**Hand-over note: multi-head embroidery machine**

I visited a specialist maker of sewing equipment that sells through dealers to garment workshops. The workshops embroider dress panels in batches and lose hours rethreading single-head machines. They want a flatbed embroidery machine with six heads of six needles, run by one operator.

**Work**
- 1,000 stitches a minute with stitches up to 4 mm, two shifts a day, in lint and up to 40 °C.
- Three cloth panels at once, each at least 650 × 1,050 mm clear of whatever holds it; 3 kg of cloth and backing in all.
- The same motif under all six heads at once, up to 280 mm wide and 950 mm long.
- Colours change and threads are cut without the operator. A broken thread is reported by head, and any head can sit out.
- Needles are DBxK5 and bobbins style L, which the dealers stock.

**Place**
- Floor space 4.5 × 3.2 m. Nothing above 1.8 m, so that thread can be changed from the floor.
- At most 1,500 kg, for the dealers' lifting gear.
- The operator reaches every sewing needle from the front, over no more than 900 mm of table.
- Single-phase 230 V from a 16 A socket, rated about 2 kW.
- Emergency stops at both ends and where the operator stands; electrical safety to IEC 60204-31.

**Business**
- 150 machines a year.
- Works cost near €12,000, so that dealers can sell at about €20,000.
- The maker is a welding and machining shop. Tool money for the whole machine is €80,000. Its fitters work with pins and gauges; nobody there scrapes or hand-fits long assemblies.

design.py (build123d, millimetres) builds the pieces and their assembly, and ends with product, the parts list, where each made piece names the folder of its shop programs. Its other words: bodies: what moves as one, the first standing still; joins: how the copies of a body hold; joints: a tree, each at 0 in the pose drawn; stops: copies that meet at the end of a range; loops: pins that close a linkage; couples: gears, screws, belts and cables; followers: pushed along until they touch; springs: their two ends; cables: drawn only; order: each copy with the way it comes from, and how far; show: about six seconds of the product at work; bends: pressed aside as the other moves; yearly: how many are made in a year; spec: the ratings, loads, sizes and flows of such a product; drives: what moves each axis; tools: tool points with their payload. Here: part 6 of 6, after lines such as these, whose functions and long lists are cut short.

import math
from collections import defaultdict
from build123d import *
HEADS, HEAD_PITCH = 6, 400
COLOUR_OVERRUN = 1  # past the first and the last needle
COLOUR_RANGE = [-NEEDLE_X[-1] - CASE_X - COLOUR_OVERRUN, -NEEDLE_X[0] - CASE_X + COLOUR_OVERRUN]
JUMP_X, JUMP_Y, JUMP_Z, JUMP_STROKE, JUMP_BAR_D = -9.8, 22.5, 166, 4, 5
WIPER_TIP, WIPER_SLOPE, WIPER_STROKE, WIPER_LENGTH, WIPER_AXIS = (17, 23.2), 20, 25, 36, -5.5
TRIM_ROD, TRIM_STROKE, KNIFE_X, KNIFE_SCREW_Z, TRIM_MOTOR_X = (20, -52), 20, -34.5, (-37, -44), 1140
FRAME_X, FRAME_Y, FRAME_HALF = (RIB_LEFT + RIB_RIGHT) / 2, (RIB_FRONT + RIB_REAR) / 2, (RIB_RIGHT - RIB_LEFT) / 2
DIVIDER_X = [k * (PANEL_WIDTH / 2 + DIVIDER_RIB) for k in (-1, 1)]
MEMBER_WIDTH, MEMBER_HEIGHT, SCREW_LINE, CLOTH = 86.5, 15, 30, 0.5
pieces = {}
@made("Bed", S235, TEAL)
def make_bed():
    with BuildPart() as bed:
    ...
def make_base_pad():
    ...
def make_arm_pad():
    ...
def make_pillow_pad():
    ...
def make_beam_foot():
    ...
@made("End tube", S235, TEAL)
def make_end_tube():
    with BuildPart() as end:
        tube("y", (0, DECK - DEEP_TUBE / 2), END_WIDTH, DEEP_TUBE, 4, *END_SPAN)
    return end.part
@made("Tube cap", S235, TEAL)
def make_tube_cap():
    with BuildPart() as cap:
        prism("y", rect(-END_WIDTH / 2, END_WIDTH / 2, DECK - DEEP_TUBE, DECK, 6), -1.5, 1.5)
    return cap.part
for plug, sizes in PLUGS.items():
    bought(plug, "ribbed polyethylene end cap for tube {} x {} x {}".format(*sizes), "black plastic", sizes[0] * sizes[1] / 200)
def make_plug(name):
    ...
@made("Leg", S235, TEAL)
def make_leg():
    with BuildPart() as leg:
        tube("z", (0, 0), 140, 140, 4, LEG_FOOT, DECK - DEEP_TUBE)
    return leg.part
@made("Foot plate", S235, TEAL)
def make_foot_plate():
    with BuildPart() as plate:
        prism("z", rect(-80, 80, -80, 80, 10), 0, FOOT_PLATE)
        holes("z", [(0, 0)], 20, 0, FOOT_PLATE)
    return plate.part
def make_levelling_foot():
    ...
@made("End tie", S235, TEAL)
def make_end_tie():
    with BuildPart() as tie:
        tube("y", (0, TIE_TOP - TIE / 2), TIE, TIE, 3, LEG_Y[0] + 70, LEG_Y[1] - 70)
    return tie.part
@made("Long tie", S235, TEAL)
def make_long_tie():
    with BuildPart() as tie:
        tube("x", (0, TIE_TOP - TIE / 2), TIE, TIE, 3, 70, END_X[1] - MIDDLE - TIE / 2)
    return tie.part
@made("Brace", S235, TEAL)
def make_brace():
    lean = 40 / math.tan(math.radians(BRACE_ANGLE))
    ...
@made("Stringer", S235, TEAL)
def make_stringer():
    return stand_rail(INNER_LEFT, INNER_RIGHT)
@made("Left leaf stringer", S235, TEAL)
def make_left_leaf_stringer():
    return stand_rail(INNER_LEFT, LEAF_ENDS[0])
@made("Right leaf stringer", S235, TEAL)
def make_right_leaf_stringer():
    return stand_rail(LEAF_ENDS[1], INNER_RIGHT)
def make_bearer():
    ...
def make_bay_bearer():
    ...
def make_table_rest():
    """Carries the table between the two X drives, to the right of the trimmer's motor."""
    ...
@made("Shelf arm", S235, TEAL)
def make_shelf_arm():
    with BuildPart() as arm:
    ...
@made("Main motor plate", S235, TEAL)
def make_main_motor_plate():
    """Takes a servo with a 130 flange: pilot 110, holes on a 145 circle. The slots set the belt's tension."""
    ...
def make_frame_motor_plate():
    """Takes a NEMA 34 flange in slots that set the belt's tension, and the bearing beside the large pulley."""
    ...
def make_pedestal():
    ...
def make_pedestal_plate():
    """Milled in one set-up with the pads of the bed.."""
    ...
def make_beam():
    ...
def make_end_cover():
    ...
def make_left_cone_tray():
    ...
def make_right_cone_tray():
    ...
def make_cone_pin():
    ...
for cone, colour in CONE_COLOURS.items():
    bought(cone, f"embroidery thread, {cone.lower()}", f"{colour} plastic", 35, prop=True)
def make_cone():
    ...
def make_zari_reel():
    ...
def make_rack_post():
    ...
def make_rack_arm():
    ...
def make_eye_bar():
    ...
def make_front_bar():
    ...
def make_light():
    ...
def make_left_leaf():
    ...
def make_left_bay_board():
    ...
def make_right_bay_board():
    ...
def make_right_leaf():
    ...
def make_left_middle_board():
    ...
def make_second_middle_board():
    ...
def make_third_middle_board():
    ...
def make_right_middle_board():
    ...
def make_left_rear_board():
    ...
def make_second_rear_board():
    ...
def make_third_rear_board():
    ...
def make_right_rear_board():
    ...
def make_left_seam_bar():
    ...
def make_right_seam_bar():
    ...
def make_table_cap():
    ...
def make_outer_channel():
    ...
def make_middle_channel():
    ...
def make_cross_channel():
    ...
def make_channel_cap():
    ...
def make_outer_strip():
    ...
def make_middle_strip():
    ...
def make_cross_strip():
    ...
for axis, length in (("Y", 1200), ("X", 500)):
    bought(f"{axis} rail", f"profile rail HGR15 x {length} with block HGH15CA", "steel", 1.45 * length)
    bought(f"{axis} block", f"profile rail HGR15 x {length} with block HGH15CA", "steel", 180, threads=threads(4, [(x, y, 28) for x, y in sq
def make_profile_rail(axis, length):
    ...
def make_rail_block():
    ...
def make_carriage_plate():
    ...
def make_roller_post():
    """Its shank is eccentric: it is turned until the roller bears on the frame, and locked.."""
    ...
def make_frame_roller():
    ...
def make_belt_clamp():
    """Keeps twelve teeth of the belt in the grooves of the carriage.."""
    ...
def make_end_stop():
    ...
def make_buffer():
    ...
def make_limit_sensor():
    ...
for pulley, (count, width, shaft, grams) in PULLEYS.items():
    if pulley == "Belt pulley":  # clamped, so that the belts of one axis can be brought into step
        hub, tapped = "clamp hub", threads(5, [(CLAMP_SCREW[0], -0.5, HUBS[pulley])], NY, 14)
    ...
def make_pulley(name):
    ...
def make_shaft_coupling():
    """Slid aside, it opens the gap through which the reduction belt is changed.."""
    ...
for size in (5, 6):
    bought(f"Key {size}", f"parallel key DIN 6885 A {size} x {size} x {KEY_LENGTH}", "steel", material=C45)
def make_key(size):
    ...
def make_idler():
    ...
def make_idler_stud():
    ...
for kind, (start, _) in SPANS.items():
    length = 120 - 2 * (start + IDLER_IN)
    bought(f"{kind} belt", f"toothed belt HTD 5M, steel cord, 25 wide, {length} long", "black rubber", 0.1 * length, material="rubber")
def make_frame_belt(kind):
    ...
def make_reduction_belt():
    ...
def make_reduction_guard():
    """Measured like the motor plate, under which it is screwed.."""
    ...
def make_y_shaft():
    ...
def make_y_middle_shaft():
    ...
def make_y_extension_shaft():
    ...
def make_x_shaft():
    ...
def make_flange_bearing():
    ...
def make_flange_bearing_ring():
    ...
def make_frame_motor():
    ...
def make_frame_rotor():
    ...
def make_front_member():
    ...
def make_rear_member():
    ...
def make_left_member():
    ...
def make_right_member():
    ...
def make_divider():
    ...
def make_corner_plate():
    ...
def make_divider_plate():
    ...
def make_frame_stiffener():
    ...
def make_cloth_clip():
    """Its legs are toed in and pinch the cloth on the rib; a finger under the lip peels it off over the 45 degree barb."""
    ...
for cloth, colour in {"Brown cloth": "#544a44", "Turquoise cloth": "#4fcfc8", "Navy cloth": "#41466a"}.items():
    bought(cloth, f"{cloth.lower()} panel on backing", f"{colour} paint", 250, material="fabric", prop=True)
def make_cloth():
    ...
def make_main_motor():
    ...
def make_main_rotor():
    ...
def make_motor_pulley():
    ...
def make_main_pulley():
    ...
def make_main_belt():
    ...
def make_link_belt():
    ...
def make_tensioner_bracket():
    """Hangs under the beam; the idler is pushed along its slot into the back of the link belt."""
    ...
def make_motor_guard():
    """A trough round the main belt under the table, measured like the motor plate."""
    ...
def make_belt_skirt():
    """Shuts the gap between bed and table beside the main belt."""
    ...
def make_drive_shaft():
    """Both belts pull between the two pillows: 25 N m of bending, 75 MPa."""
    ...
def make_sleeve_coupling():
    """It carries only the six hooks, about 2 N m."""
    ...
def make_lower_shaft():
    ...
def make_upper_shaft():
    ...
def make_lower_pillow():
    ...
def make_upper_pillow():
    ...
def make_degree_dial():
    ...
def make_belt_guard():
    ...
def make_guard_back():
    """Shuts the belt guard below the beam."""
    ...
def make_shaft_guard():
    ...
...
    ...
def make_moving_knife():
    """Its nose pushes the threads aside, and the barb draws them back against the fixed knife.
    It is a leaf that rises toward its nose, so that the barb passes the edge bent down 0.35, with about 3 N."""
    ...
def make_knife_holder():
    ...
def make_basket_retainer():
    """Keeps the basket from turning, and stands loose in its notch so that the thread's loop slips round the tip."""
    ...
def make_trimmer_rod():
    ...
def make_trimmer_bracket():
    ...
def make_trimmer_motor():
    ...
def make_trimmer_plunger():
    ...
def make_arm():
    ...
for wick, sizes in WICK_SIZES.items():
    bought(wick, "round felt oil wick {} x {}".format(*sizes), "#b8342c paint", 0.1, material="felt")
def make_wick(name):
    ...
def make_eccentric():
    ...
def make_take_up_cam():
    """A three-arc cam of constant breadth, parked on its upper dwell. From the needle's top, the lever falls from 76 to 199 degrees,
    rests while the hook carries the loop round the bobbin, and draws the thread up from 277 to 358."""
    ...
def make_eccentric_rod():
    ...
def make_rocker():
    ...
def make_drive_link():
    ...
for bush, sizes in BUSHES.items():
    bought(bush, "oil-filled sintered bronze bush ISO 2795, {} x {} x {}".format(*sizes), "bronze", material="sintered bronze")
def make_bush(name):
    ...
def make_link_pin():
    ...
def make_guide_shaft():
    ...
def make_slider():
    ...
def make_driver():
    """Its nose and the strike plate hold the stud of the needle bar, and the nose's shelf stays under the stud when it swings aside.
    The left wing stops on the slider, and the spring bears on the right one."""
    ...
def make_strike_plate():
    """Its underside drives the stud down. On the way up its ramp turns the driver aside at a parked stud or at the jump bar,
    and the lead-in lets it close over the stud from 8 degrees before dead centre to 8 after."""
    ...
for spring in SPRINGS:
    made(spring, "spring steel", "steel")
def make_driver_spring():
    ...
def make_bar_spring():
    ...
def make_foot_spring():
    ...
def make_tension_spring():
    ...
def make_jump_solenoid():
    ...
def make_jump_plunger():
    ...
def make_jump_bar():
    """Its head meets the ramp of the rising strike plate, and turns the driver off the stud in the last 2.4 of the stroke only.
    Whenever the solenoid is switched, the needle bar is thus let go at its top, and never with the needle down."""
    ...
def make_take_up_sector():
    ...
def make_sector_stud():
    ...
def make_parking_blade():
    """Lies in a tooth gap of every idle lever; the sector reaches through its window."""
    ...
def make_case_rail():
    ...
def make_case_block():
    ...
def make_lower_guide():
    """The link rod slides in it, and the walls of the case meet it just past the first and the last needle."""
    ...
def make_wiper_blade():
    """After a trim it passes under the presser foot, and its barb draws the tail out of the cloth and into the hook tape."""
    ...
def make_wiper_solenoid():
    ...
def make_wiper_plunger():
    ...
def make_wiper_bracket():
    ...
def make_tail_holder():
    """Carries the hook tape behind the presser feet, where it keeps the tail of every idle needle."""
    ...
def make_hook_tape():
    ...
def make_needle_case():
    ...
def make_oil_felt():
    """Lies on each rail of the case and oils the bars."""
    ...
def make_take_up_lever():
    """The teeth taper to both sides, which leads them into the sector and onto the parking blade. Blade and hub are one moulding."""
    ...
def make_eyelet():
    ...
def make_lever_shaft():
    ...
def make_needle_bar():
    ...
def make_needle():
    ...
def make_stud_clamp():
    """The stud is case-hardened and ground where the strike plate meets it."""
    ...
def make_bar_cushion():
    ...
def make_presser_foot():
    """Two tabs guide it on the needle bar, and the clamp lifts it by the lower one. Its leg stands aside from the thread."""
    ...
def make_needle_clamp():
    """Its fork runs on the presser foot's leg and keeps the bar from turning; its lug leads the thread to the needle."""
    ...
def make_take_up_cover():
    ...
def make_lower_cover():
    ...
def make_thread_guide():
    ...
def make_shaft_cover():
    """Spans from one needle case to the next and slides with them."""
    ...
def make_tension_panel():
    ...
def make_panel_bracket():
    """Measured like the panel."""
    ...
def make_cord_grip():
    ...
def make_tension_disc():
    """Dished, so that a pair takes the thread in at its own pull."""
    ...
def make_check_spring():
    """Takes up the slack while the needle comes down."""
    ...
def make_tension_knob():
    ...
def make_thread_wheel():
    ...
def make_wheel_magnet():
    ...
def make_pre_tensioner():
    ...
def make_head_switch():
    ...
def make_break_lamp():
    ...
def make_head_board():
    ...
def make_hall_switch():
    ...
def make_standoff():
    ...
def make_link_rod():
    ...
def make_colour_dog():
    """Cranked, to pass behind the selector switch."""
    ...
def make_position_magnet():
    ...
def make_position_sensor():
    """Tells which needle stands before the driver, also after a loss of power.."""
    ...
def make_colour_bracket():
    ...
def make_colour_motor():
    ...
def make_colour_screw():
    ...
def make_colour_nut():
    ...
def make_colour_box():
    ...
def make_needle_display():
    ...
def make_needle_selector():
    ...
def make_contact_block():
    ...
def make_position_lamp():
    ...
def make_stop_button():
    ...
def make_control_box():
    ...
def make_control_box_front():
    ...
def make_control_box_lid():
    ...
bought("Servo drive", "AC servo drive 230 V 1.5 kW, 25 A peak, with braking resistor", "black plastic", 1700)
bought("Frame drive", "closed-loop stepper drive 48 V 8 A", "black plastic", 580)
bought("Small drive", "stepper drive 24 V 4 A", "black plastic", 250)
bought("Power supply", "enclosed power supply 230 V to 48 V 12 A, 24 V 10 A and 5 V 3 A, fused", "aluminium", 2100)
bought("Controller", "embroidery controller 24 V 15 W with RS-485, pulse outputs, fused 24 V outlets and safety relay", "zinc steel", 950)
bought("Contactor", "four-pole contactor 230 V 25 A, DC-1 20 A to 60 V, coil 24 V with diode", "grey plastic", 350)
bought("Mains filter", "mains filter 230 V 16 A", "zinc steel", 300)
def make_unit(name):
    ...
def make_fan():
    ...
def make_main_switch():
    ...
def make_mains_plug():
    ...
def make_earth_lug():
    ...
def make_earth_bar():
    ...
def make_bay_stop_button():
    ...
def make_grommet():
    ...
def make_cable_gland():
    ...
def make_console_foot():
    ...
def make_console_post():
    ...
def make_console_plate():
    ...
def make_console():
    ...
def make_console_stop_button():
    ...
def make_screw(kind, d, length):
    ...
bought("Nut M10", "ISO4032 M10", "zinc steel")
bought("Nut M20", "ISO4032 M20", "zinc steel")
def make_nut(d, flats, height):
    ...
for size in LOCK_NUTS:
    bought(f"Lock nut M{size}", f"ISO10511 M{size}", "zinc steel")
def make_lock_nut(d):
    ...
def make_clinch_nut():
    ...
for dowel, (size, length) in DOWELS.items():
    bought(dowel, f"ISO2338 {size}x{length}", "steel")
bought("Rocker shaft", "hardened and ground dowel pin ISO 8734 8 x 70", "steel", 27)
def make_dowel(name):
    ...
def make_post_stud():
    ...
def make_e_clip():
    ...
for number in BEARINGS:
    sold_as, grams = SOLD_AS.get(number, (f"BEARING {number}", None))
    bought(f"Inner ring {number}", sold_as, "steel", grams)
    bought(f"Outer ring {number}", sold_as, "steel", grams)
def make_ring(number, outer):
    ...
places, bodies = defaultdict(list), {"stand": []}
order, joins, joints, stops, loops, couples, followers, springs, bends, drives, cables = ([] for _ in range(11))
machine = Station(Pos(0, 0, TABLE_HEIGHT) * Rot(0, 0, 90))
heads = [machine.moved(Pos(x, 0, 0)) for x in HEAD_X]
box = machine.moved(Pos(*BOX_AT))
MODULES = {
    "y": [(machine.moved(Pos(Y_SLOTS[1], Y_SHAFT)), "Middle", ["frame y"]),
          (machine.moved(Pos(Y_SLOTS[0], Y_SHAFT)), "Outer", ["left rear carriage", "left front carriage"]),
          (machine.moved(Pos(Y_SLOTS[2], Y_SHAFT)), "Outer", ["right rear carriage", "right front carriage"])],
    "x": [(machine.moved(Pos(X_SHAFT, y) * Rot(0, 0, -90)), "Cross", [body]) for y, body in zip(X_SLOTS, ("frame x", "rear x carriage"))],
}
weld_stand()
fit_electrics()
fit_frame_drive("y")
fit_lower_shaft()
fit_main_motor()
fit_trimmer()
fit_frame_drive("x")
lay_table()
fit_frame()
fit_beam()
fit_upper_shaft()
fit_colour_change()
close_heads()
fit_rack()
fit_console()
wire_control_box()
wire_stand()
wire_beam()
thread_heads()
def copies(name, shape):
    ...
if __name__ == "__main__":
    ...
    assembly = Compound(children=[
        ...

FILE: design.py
        *copies("Frame motor plate", make_frame_motor_plate()),  # Frame motor plate
        *copies("Pedestal", make_pedestal()),  # Pedestal
        *copies("Pedestal plate", make_pedestal_plate()),  # Pedestal plate
        *copies("Base pad", make_base_pad()),  # Base pad
        *copies("Pillow pad", make_pillow_pad()),  # Pillow pad
        *copies("Table rest", make_table_rest()),  # Table rest
        *copies("Bearer", make_bearer()),  # Bearer
        *copies("Bay bearer", make_bay_bearer()),  # Bay bearer
        *copies("Stringer plug", make_plug("Stringer plug")),  # Stringer plug
        *copies("Nut M20", make_nut(20, 30, 18)),  # Nut M20
        *copies("Levelling foot", make_levelling_foot()),  # Levelling foot
        *copies("Control box", make_control_box()),  # Control box
        *copies("Control box front", make_control_box_front()),  # Control box front
        *copies("Clinch nut", make_clinch_nut()),  # Clinch nut
        *copies("Fan", make_fan()),  # Fan
        *copies("Button screw M4x10", make_screw("Button screw", 4, 10)),  # Button screw M4x10
        *copies("Servo drive", make_unit("Servo drive")),  # Servo drive
        *copies("Button screw M4x6", make_screw("Button screw", 4, 6)),  # Button screw M4x6
        *copies("Frame drive", make_unit("Frame drive")),  # Frame drive
        *copies("Small drive", make_unit("Small drive")),  # Small drive
        *copies("Power supply", make_unit("Power supply")),  # Power supply
        *copies("Controller", make_unit("Controller")),  # Controller
        *copies("Contactor", make_unit("Contactor")),  # Contactor
        *copies("Mains filter", make_unit("Mains filter")),  # Mains filter
        *copies("Earth bar", make_earth_bar()),  # Earth bar
        *copies("Main switch", make_main_switch()),  # Main switch
        *copies("Cable gland", make_cable_gland()),  # Cable gland
        *copies("Cap screw M6x12", make_screw("Cap screw", 6, 12)),  # Cap screw M6x12
        *copies("Earth lug", make_earth_lug()),  # Earth lug
        *copies("Control box lid", make_control_box_lid()),  # Control box lid
        *copies("Lock nut M4", make_lock_nut(4)),  # Lock nut M4
        *copies("Button screw M4x8", make_screw("Button screw", 4, 8)),  # Button screw M4x8
        *copies("Idler", make_idler()),  # Idler
        *copies("Middle channel", make_middle_channel()),  # Middle channel
        *copies("Idler stud", make_idler_stud()),  # Idler stud
        *copies("Nut M10", make_nut(10, 16, 8.4)),  # Nut M10
        *copies("Outer ring F6802", make_ring("F6802", outer=True)),  # Outer ring F6802
        *copies("Inner ring F6802", make_ring("F6802", outer=False)),  # Inner ring F6802
        *copies("End stop", make_end_stop()),  # End stop
        *copies("Cap screw M4x45", make_screw("Cap screw", 4, 45)),  # Cap screw M4x45
        *copies("Buffer", make_buffer()),  # Buffer
        *copies("Y rail", make_profile_rail("Y", 1200)),  # Y rail
        *copies("Y block", make_rail_block()),  # Y block
        *copies("Cap screw M4x14", make_screw("Cap screw", 4, 14)),  # Cap screw M4x14
        *copies("Carriage plate", make_carriage_plate()),  # Carriage plate
        *copies("Cap screw M4x18", make_screw("Cap screw", 4, 18)),  # Cap screw M4x18
        *copies("Belt pulley", make_pulley("Belt pulley")),  # Belt pulley
        *copies("Middle belt", make_frame_belt("Middle")),  # Middle belt
        *copies("Belt clamp", make_belt_clamp()),  # Belt clamp
        *copies("Roller post", make_roller_post()),  # Roller post
        *copies("Set screw M6x8", make_screw("Set screw", 6, 8)),  # Set screw M6x8
        *copies("Frame roller", make_frame_roller()),  # Frame roller
        *copies("Limit sensor", make_limit_sensor()),  # Limit sensor
        *copies("Channel cap", make_channel_cap()),  # Channel cap
        *copies("Outer channel", make_outer_channel()),  # Outer channel
        *copies("Outer belt", make_frame_belt("Outer")),  # Outer belt
        *copies("Flange bearing", make_flange_bearing()),  # Flange bearing
        *copies("Flange bearing ring", make_flange_bearing_ring()),  # Flange bearing ring
        *copies("Cap screw M6x16", make_screw("Cap screw", 6, 16)),  # Cap screw M6x16
        *copies("Y shaft", make_y_shaft()),  # Y shaft
        *copies("Set screw M4x4", make_screw("Set screw", 4, 4)),  # Set screw M4x4
        *copies("Key 5", make_key(5)),  # Key 5
        *copies("Large pulley", make_pulley("Large pulley")),  # Large pulley
        *copies("Frame motor", make_frame_motor()),  # Frame motor
        *copies("Frame rotor", make_frame_rotor()),  # Frame rotor
        *copies("Cap screw M6x30", make_screw("Cap screw", 6, 30)),  # Cap screw M6x30
        *copies("Lock nut M6", make_lock_nut(6)),  # Lock nut M6
        *copies("Small pulley", make_pulley("Small pulley")),  # Small pulley
        *copies("Reduction belt", make_reduction_belt()),  # Reduction belt
        *copies("Shaft coupling", make_shaft_coupling()),  # Shaft coupling
        *copies("Y middle shaft", make_y_middle_shaft()),  # Y middle shaft
        *copies("Y extension shaft", make_y_extension_shaft()),  # Y extension shaft
        *copies("Cap screw M5x16", make_screw("Cap screw", 5, 16)),  # Cap screw M5x16
        *copies("Reduction guard", make_reduction_guard()),  # Reduction guard
        *copies("Locating pin", make_dowel("Locating pin")),  # Locating pin
        *copies("Hook base", make_hook_base()),  # Hook base
        *copies("Outer ring 6002", make_ring("6002", outer=True)),  # Outer ring 6002
        *copies("Inner ring 6002", make_ring("6002", outer=False)),  # Inner ring 6002
        *copies("Hook bush", make_hook_bush()),  # Hook bush
        *copies("Hook wick", make_wick("Hook wick")),  # Hook wick
        *copies("Cap screw M8x25", make_screw("Cap screw", 8, 25)),  # Cap screw M8x25
        *copies("Hook shaft", make_hook_shaft()),  # Hook shaft
        *copies("Bevel pinion", make_bevel_pinion()),  # Bevel pinion
        *copies("Bobbin basket", make_bobbin_basket()),  # Bobbin basket
        *copies("Hook", make_hook()),  # Hook
        *copies("Bevel wheel", make_bevel_wheel()),  # Bevel wheel
        *copies("Knife holder", make_knife_holder()),  # Knife holder
        *copies("Knife guide", make_dowel("Knife guide")),  # Knife guide
        *copies("Lower shaft", make_lower_shaft()),  # Lower shaft
        *copies("Sleeve coupling", make_sleeve_coupling()),  # Sleeve coupling
        *copies("Lower pillow", make_lower_pillow()),  # Lower pillow
        *copies("Drive shaft", make_drive_shaft()),  # Drive shaft
        *copies("Set screw M5x6", make_screw("Set screw", 5, 6)),  # Set screw M5x6
        *copies("Lower pulley", make_pulley("Lower pulley")),  # Lower pulley
        *copies("Main pulley", make_main_pulley()),  # Main pulley
        *copies("Encoder", make_encoder()),  # Encoder
        *copies("Encoder hub", make_encoder_hub()),  # Encoder hub
        *copies("Cap screw M3x25", make_screw("Cap screw", 3, 25)),  # Cap screw M3x25
        *copies("Belt skirt", make_belt_skirt()),  # Belt skirt
        *copies("Trimmer rod", make_trimmer_rod()),  # Trimmer rod
        *copies("Trimmer bracket", make_trimmer_bracket()),  # Trimmer bracket
        *copies("Trimmer motor", make_trimmer_motor()),  # Trimmer motor
        *copies("Trimmer plunger", make_trimmer_plunger()),  # Trimmer plunger
        *copies("Cap screw M3x8", make_screw("Cap screw", 3, 8)),  # Cap screw M3x8
        *copies("Moving knife", make_moving_knife()),  # Moving knife
        *copies("Button screw M3x8", make_screw("Button screw", 3, 8)),  # Button screw M3x8
        *copies("Cross channel", make_cross_channel()),  # Cross channel
        *copies("X rail", make_profile_rail("X", 500)),  # X rail
        *copies("X block", make_rail_block()),  # X block
        *copies("Cross belt", make_frame_belt("Cross")),  # Cross belt
        *copies("X shaft", make_x_shaft()),  # X shaft
        *copies("Middle strip", make_middle_strip()),  # Middle strip
        *copies("Flat screw M3x8", make_screw("Flat screw", 3, 8)),  # Flat screw M3x8
        *copies("Outer strip", make_outer_strip()),  # Outer strip
        *copies("Cross strip", make_cross_strip()),  # Cross strip
        *copies("Needle plate", make_needle_plate()),  # Needle plate
        *copies("Fixed knife", make_fixed_knife()),  # Fixed knife
        *copies("Basket retainer", make_basket_retainer()),  # Basket retainer
        *copies("Lock nut M3", make_lock_nut(3)),  # Lock nut M3
        *copies("Gear cover", make_gear_cover()),  # Gear cover
        *copies("Left leaf", make_left_leaf()),  # Left leaf
        *copies("Left bay board", make_left_bay_board()),  # Left bay board
        *copies("Right bay board", make_right_bay_board()),  # Right bay board
        *copies("Right leaf", make_right_leaf()),  # Right leaf
        *copies("Left middle board", make_left_middle_board()),  # Left middle board
        *copies("Second middle board", make_second_middle_board()),  # Second middle board
        *copies("Third middle board", make_third_middle_board()),  # Third middle board
        *copies("Right middle board", make_right_middle_board()),  # Right middle board
        *copies("Left rear board", make_left_rear_board()),  # Left rear board
        *copies("Second rear board", make_second_rear_board()),  # Second rear board
        *copies("Third rear board", make_third_rear_board()),  # Third rear board
        *copies("Right rear board", make_right_rear_board()),  # Right rear board
        *copies("Left seam bar", make_left_seam_bar()),  # Left seam bar
        *copies("Right seam bar", make_right_seam_bar()),  # Right seam bar
        *copies("Tapping screw 4.8x22", make_screw("Tapping screw", 4.8, 22)),  # Tapping screw 4.8x22
        *copies("Seam plug", make_plug("Seam plug")),  # Seam plug
        *copies("Bay stop button", make_bay_stop_button()),  # Bay stop button
        *copies("Front member", make_front_member()),  # Front member
        *copies("Frame stiffener", make_frame_stiffener()),  # Frame stiffener
        *copies("Left member", make_left_member()),  # Left member
        *copies("Right member", make_right_member()),  # Right member
        *copies("Rear member", make_rear_member()),  # Rear member
        *copies("Divider", make_divider()),  # Divider
        *copies("Brown cloth", make_cloth()),  # Brown cloth
        *copies("Turquoise cloth", make_cloth()),  # Turquoise cloth
        *copies("Navy cloth", make_cloth()),  # Navy cloth
        *copies("Corner plate", make_corner_plate()),  # Corner plate
        *copies("Divider plate", make_divider_plate()),  # Divider plate
        *copies("Cloth clip", make_cloth_clip()),  # Cloth clip
        *copies("Beam", make_beam()),  # Beam
        *copies("Arm pad", make_arm_pad()),  # Arm pad
        *copies("Beam foot", make_beam_foot()),  # Beam foot
        *copies("Grommet", make_grommet()),  # Grommet
        *copies("Cap screw M12x30", make_screw("Cap screw", 12, 30)),  # Cap screw M12x30
        *copies("Beam pin", make_dowel("Beam pin")),  # Beam pin
        *copies("End cover", make_end_cover()),  # End cover
        *copies("Light", make_light()),  # Light
        *copies("Arm", make_arm()),  # Arm
        *copies("Arm wick", make_wick("Arm wick")),  # Arm wick
        *copies("Outer ring 6004 NR", make_ring("6004 NR", outer=True)),  # Outer ring 6004 NR
        *copies("Inner ring 6004 NR", make_ring("6004 NR", outer=False)),  # Inner ring 6004 NR
        *copies("Take-up sector", make_take_up_sector()),  # Take-up sector
        *copies("Take-up cam", make_take_up_cam()),  # Take-up cam
        *copies("Sector stud", make_sector_stud()),  # Sector stud
        *copies("E-clip", make_e_clip()),  # E-clip
        *copies("Rocker", make_rocker()),  # Rocker
        *copies("Rocker bush", make_bush("Rocker bush")),  # Rocker bush
        *copies("Eccentric rod", make_eccentric_rod()),  # Eccentric rod
        *copies("Link bush", make_bush("Link bush")),  # Link bush
        *copies("Outer ring 6709", make_ring("6709", outer=True)),  # Outer ring 6709
        *copies("Inner ring 6709", make_ring("6709", outer=False)),  # Inner ring 6709
        *copies("Drive link", make_drive_link()),  # Drive link
        *copies("Link pin", make_link_pin()),  # Link pin
        *copies("Slider", make_slider()),  # Slider
        *copies("Eccentric", make_eccentric()),  # Eccentric
        *copies("Driver spring", make_driver_spring()),  # Driver spring
        *copies("Driver", make_driver()),  # Driver
        *copies("Rocker shaft", make_dowel("Rocker shaft")),  # Rocker shaft
        *copies("Guide shaft", make_guide_shaft()),  # Guide shaft
        *copies("Jump solenoid", make_jump_solenoid()),  # Jump solenoid
        *copies("Jump plunger", make_jump_plunger()),  # Jump plunger
        *copies("Jump bar", make_jump_bar()),  # Jump bar
        *copies("Upper pillow", make_upper_pillow()),  # Upper pillow
        *copies("Outer ring 6004", make_ring("6004", outer=True)),  # Outer ring 6004
        *copies("Inner ring 6004", make_ring("6004", outer=False)),  # Inner ring 6004
        *copies("Upper shaft", make_upper_shaft()),  # Upper shaft
        *copies("Upper pulley", make_pulley("Upper pulley")),  # Upper pulley
        *copies("Link belt", make_link_belt()),  # Link belt
        *copies("Main motor", make_main_motor()),  # Main motor
        *copies("Main rotor", make_main_rotor()),  # Main rotor
        *copies("Cap screw M8x35", make_screw("Cap screw", 8, 35)),  # Cap screw M8x35
        *copies("Lock nut M8", make_lock_nut(8)),  # Lock nut M8
        *copies("Key 6", make_key(6)),  # Key 6
        *copies("Motor pulley", make_motor_pulley()),  # Motor pulley
        *copies("Main belt", make_main_belt()),  # Main belt
        *copies("Motor guard", make_motor_guard()),  # Motor guard
        *copies("Table cap", make_table_cap()),  # Table cap
        *copies("Guard back", make_guard_back()),  # Guard back
        *copies("Tensioner bracket", make_tensioner_bracket()),  # Tensioner bracket
        *copies("Belt guard", make_belt_guard()),  # Belt guard
        *copies("Shaft guard", make_shaft_guard()),  # Shaft guard
        *copies("Stop button", make_stop_button()),  # Stop button
        *copies("Degree dial", make_degree_dial()),  # Degree dial
        *copies("Parking blade", make_parking_blade()),  # Parking blade
        *copies("Strike plate", make_strike_plate()),  # Strike plate
        *copies("Button screw M3x20", make_screw("Button screw", 3, 20)),  # Button screw M3x20
        *copies("Lower guide", make_lower_guide()),  # Lower guide
        *copies("Cap screw M3x14", make_screw("Cap screw", 3, 14)),  # Cap screw M3x14
        *copies("Case rail", make_case_rail()),  # Case rail
        *copies("Case block", make_case_block()),  # Case block
        *copies("Cap screw M3x10", make_screw("Cap screw", 3, 10)),  # Cap screw M3x10
        *copies("Wiper bracket", make_wiper_bracket()),  # Wiper bracket
        *copies("Wiper solenoid", make_wiper_solenoid()),  # Wiper solenoid
        *copies("Wiper plunger", make_wiper_plunger()),  # Wiper plunger
        *copies("Wiper blade", make_wiper_blade()),  # Wiper blade
        *copies("Needle case", make_needle_case()),  # Needle case
        *copies("Oil felt", make_oil_felt()),  # Oil felt
        *copies("Tail holder", make_tail_holder()),  # Tail holder
        *copies("Hook tape", make_hook_tape()),  # Hook tape
        *copies("Take-up lever", make_take_up_lever()),  # Take-up lever
        *copies("Eyelet", make_eyelet()),  # Eyelet
        *copies("Lever shaft", make_lever_shaft()),  # Lever shaft
        *copies("Presser foot", make_presser_foot()),  # Presser foot

        *copies("Needle clamp", make_needle_clamp()),  # Needle clamp
        *copies("Foot spring", make_foot_spring()),  # Foot spring
        *copies("Stud clamp", make_stud_clamp()),  # Stud clamp
        *copies("Bar cushion", make_bar_cushion()),  # Bar cushion
        *copies("Needle bar", make_needle_bar()),  # Needle bar
        *copies("Bar spring", make_bar_spring()),  # Bar spring
        *copies("Needle", make_needle()),  # Needle
        *copies("Set screw M3x6", make_screw("Set screw", 3, 6)),  # Set screw M3x6
        *copies("Link rod", make_link_rod()),  # Link rod
        *copies("Position sensor", make_position_sensor()),  # Position sensor
        *copies("Colour dog", make_colour_dog()),  # Colour dog
        *copies("Position magnet", make_position_magnet()),  # Position magnet
        *copies("Colour nut", make_colour_nut()),  # Colour nut
        *copies("Colour bracket", make_colour_bracket()),  # Colour bracket
        *copies("Colour motor", make_colour_motor()),  # Colour motor
        *copies("Colour screw", make_colour_screw()),  # Colour screw
        *copies("Cap screw M4x10", make_screw("Cap screw", 4, 10)),  # Cap screw M4x10
        *copies("Colour box", make_colour_box()),  # Colour box
        *copies("Needle display", make_needle_display()),  # Needle display
        *copies("Needle selector", make_needle_selector()),  # Needle selector
        *copies("Position lamp", make_position_lamp()),  # Position lamp
        *copies("Contact block", make_contact_block()),  # Contact block
        *copies("Shaft cover", make_shaft_cover()),  # Shaft cover
        *copies("Take-up cover", make_take_up_cover()),  # Take-up cover
        *copies("Lower cover", make_lower_cover()),  # Lower cover
        *copies("Thread guide", make_thread_guide()),  # Thread guide
        *copies("Panel bracket", make_panel_bracket()),  # Panel bracket
        *copies("Standoff", make_standoff()),  # Standoff
        *copies("Cord grip", make_cord_grip()),  # Cord grip
        *copies("Head board", make_head_board()),  # Head board
        *copies("Hall switch", make_hall_switch()),  # Hall switch
        *copies("Cap screw M4x12", make_screw("Cap screw", 4, 12)),  # Cap screw M4x12
        *copies("Tension panel", make_tension_panel()),  # Tension panel
        *copies("Pan screw M4x40", make_screw("Pan screw", 4, 40)),  # Pan screw M4x40
        *copies("Check spring", make_check_spring()),  # Check spring
        *copies("Tension disc", make_tension_disc()),  # Tension disc
        *copies("Tension spring", make_tension_spring()),  # Tension spring
        *copies("Tension knob", make_tension_knob()),  # Tension knob
        *copies("Thread wheel", make_thread_wheel()),  # Thread wheel
        *copies("Wheel magnet", make_wheel_magnet()),  # Wheel magnet
        *copies("Pre-tensioner", make_pre_tensioner()),  # Pre-tensioner
        *copies("Head switch", make_head_switch()),  # Head switch
        *copies("Break lamp", make_break_lamp()),  # Break lamp
        *copies("Cap screw M4x50", make_screw("Cap screw", 4, 50)),  # Cap screw M4x50
        *copies("Left cone tray", make_left_cone_tray()),  # Left cone tray
        *copies("Right cone tray", make_right_cone_tray()),  # Right cone tray
        *copies("Cone pin", make_cone_pin()),  # Cone pin
        *copies("Post stud", make_post_stud()),  # Post stud
        *copies("Rack post", make_rack_post()),  # Rack post
        *copies("Green cone", make_cone()),  # Green cone
        *copies("Red cone", make_cone()),  # Red cone
        *copies("Pink cone", make_cone()),  # Pink cone
        *copies("Sky cone", make_cone()),  # Sky cone
        *copies("Zari reel", make_zari_reel()),  # Zari reel
        *copies("Olive cone", make_cone()),  # Olive cone
        *copies("Blue cone", make_cone()),  # Blue cone
        *copies("Rack arm", make_rack_arm()),  # Rack arm
        *copies("Front bar", make_front_bar()),  # Front bar
        *copies("Eye bar", make_eye_bar()),  # Eye bar
        *copies("Button screw M6x12", make_screw("Button screw", 6, 12)),  # Button screw M6x12
        *copies("Console foot", make_console_foot()),  # Console foot
        *copies("Console post", make_console_post()),  # Console post
        *copies("Console plate", make_console_plate()),  # Console plate
        *copies("Post plug", make_plug("Post plug")),  # Post plug
        *copies("Tapping screw 4.8x32", make_screw("Tapping screw", 4.8, 32)),  # Tapping screw 4.8x32
        *copies("Console", make_console()),  # Console
        *copies("Console stop button", make_console_stop_button()),  # Console stop button
        *copies("Mains plug", make_mains_plug()),  # Mains plug
    ])

START, STITCH = (-200, 560), 8
STITCHES = [step for k in range(1, 3) for step in (
    {"move": {"main shaft": 360 * k}, "seconds": 0.8, "steady": True},
    {"move": {"frame x": START[0] + STITCH * (k % 2), "frame y": START[1] + STITCH * k / 2}, "seconds": 0.1})]
JUMPS, WIPERS = ([f"{name} {n + 1}" for n in range(HEADS)] for name in ("jump", "wiper"))

product = {
    "name": "Six-head flatbed embroidery machine",
    "yearly": 150,
    "pieces": pieces,
    "bodies": bodies,
    "joins": joins,
    "joints": joints,
    "stops": stops,
    "loops": loops,
    "couples": couples,
    "followers": followers,
    "springs": springs,
    "bends": bends,
    "drives": drives,
    "tools": [{"on": "Divider-1", "at": machine.point(FRAME_X + DIVIDER_X[0], FRAME_Y, MEMBER_HEIGHT), "payload_kg": 3}],
    # Rail        source                               loads
    # 230 V 16 A  plug, main switch and breaker, filter  power supply; servo drive through the contactor; earth bar for box, lid and stand
    # 48 V 12 A   power supply                         two frame drives through the contactor
    # 24 V 10 A   power supply                         two small drives through the contactor; controller, console, fan, contactor coil; head bus (5 A fuse), lights (2 A fuse)
    # 5 V 3 A     power supply, through the controller shaft encoder, needle display, position sensor
    #
    # Load                           driver or input                      cable
    # main motor and its encoder     servo drive, 25 A peak               8 mm and 6 mm, left glands 7 and 8, behind the bed
    # Y motor and its encoder        first frame drive, 8 A               8 mm and 6 mm, left glands 5 and 6, under the stringers
    # X motor and its encoder        second frame drive, 8 A              8 mm and 6 mm, right glands 1 and 2, under the bed
    # trimmer motor and home switch  first small drive, 4 A               5 mm, left gland 1, over the bed
    # colour motor and its encoder   second small drive, 4 A              6 mm, right gland 6, through pedestal and beam
    # shaft encoder                  controller                           5 mm, left gland 2
    # limit switches                 controller                           4 mm, left glands 3 and 4, right gland 3
    # head boards, 3.3 A at most     controller, 24 V and RS-485          5 mm bus, right gland 5, in at J1 and out at J4 (10 A)
    # lights                         controller, 24 V                     5 mm, right gland 5, through pedestal and beam
    # display, lamp, selector, position sensor  controller                4 mm, right gland 7
    # jump and wiper solenoids       Q1 and Q3 of each board, in turn     3 mm, beside the bus in its slack loop
    # head switches, break lamps     J3 and J6 of each board              3 mm and 1.2 mm pairs, inside the tension panel
    # console and its stop button    controller and its safety relay      7 mm, right gland 4, up the post
    # stop button on the beam        safety relay                         5 mm, right gland 7
    # stop buttons in the bay        safety relay                         5 mm, left gland 4, under the stringers
    # fan                            controller                           3 mm
    # Any stop button drops the safety relay, which takes the enable from the four stepper drives and opens the contactor: all five drives lose their power.
    "cables": cables,
    "order": order,
    "show": [
        {"move": {"frame x": START[0], "frame y": START[1]}, "seconds": 1.2},
        *STITCHES,
        {"move": {"trimmer": TRIM_STROKE, **dict.fromkeys(JUMPS, JUMP_STROKE)}, "seconds": 0.25},
        {"move": dict.fromkeys(["trimmer", *JUMPS], 0), "seconds": 0.25},
        {"move": dict.fromkeys(WIPERS, WIPER_STROKE), "seconds": 0.25},
        {"move": dict.fromkeys(WIPERS, 0), "seconds": 0.25},
        {"move": {"colour change": COLOUR_RANGE[0] + COLOUR_OVERRUN}, "seconds": 0.75},
        {"move": {"frame x": 0, "frame y": 0, "colour change": 0}, "seconds": 1.2},
    ],
    "spec": {
        "grams": 1400000,
        "volts": 230,
        "watts": 2000,
        "mates": [["Console plate-1", "VESA 75"], ["Frame motor plate-1", "NEMA 34"], ["Colour bracket-1", "NEMA 23"], ["Trimmer bracket-1", "NEMA 17"]],
    },
}
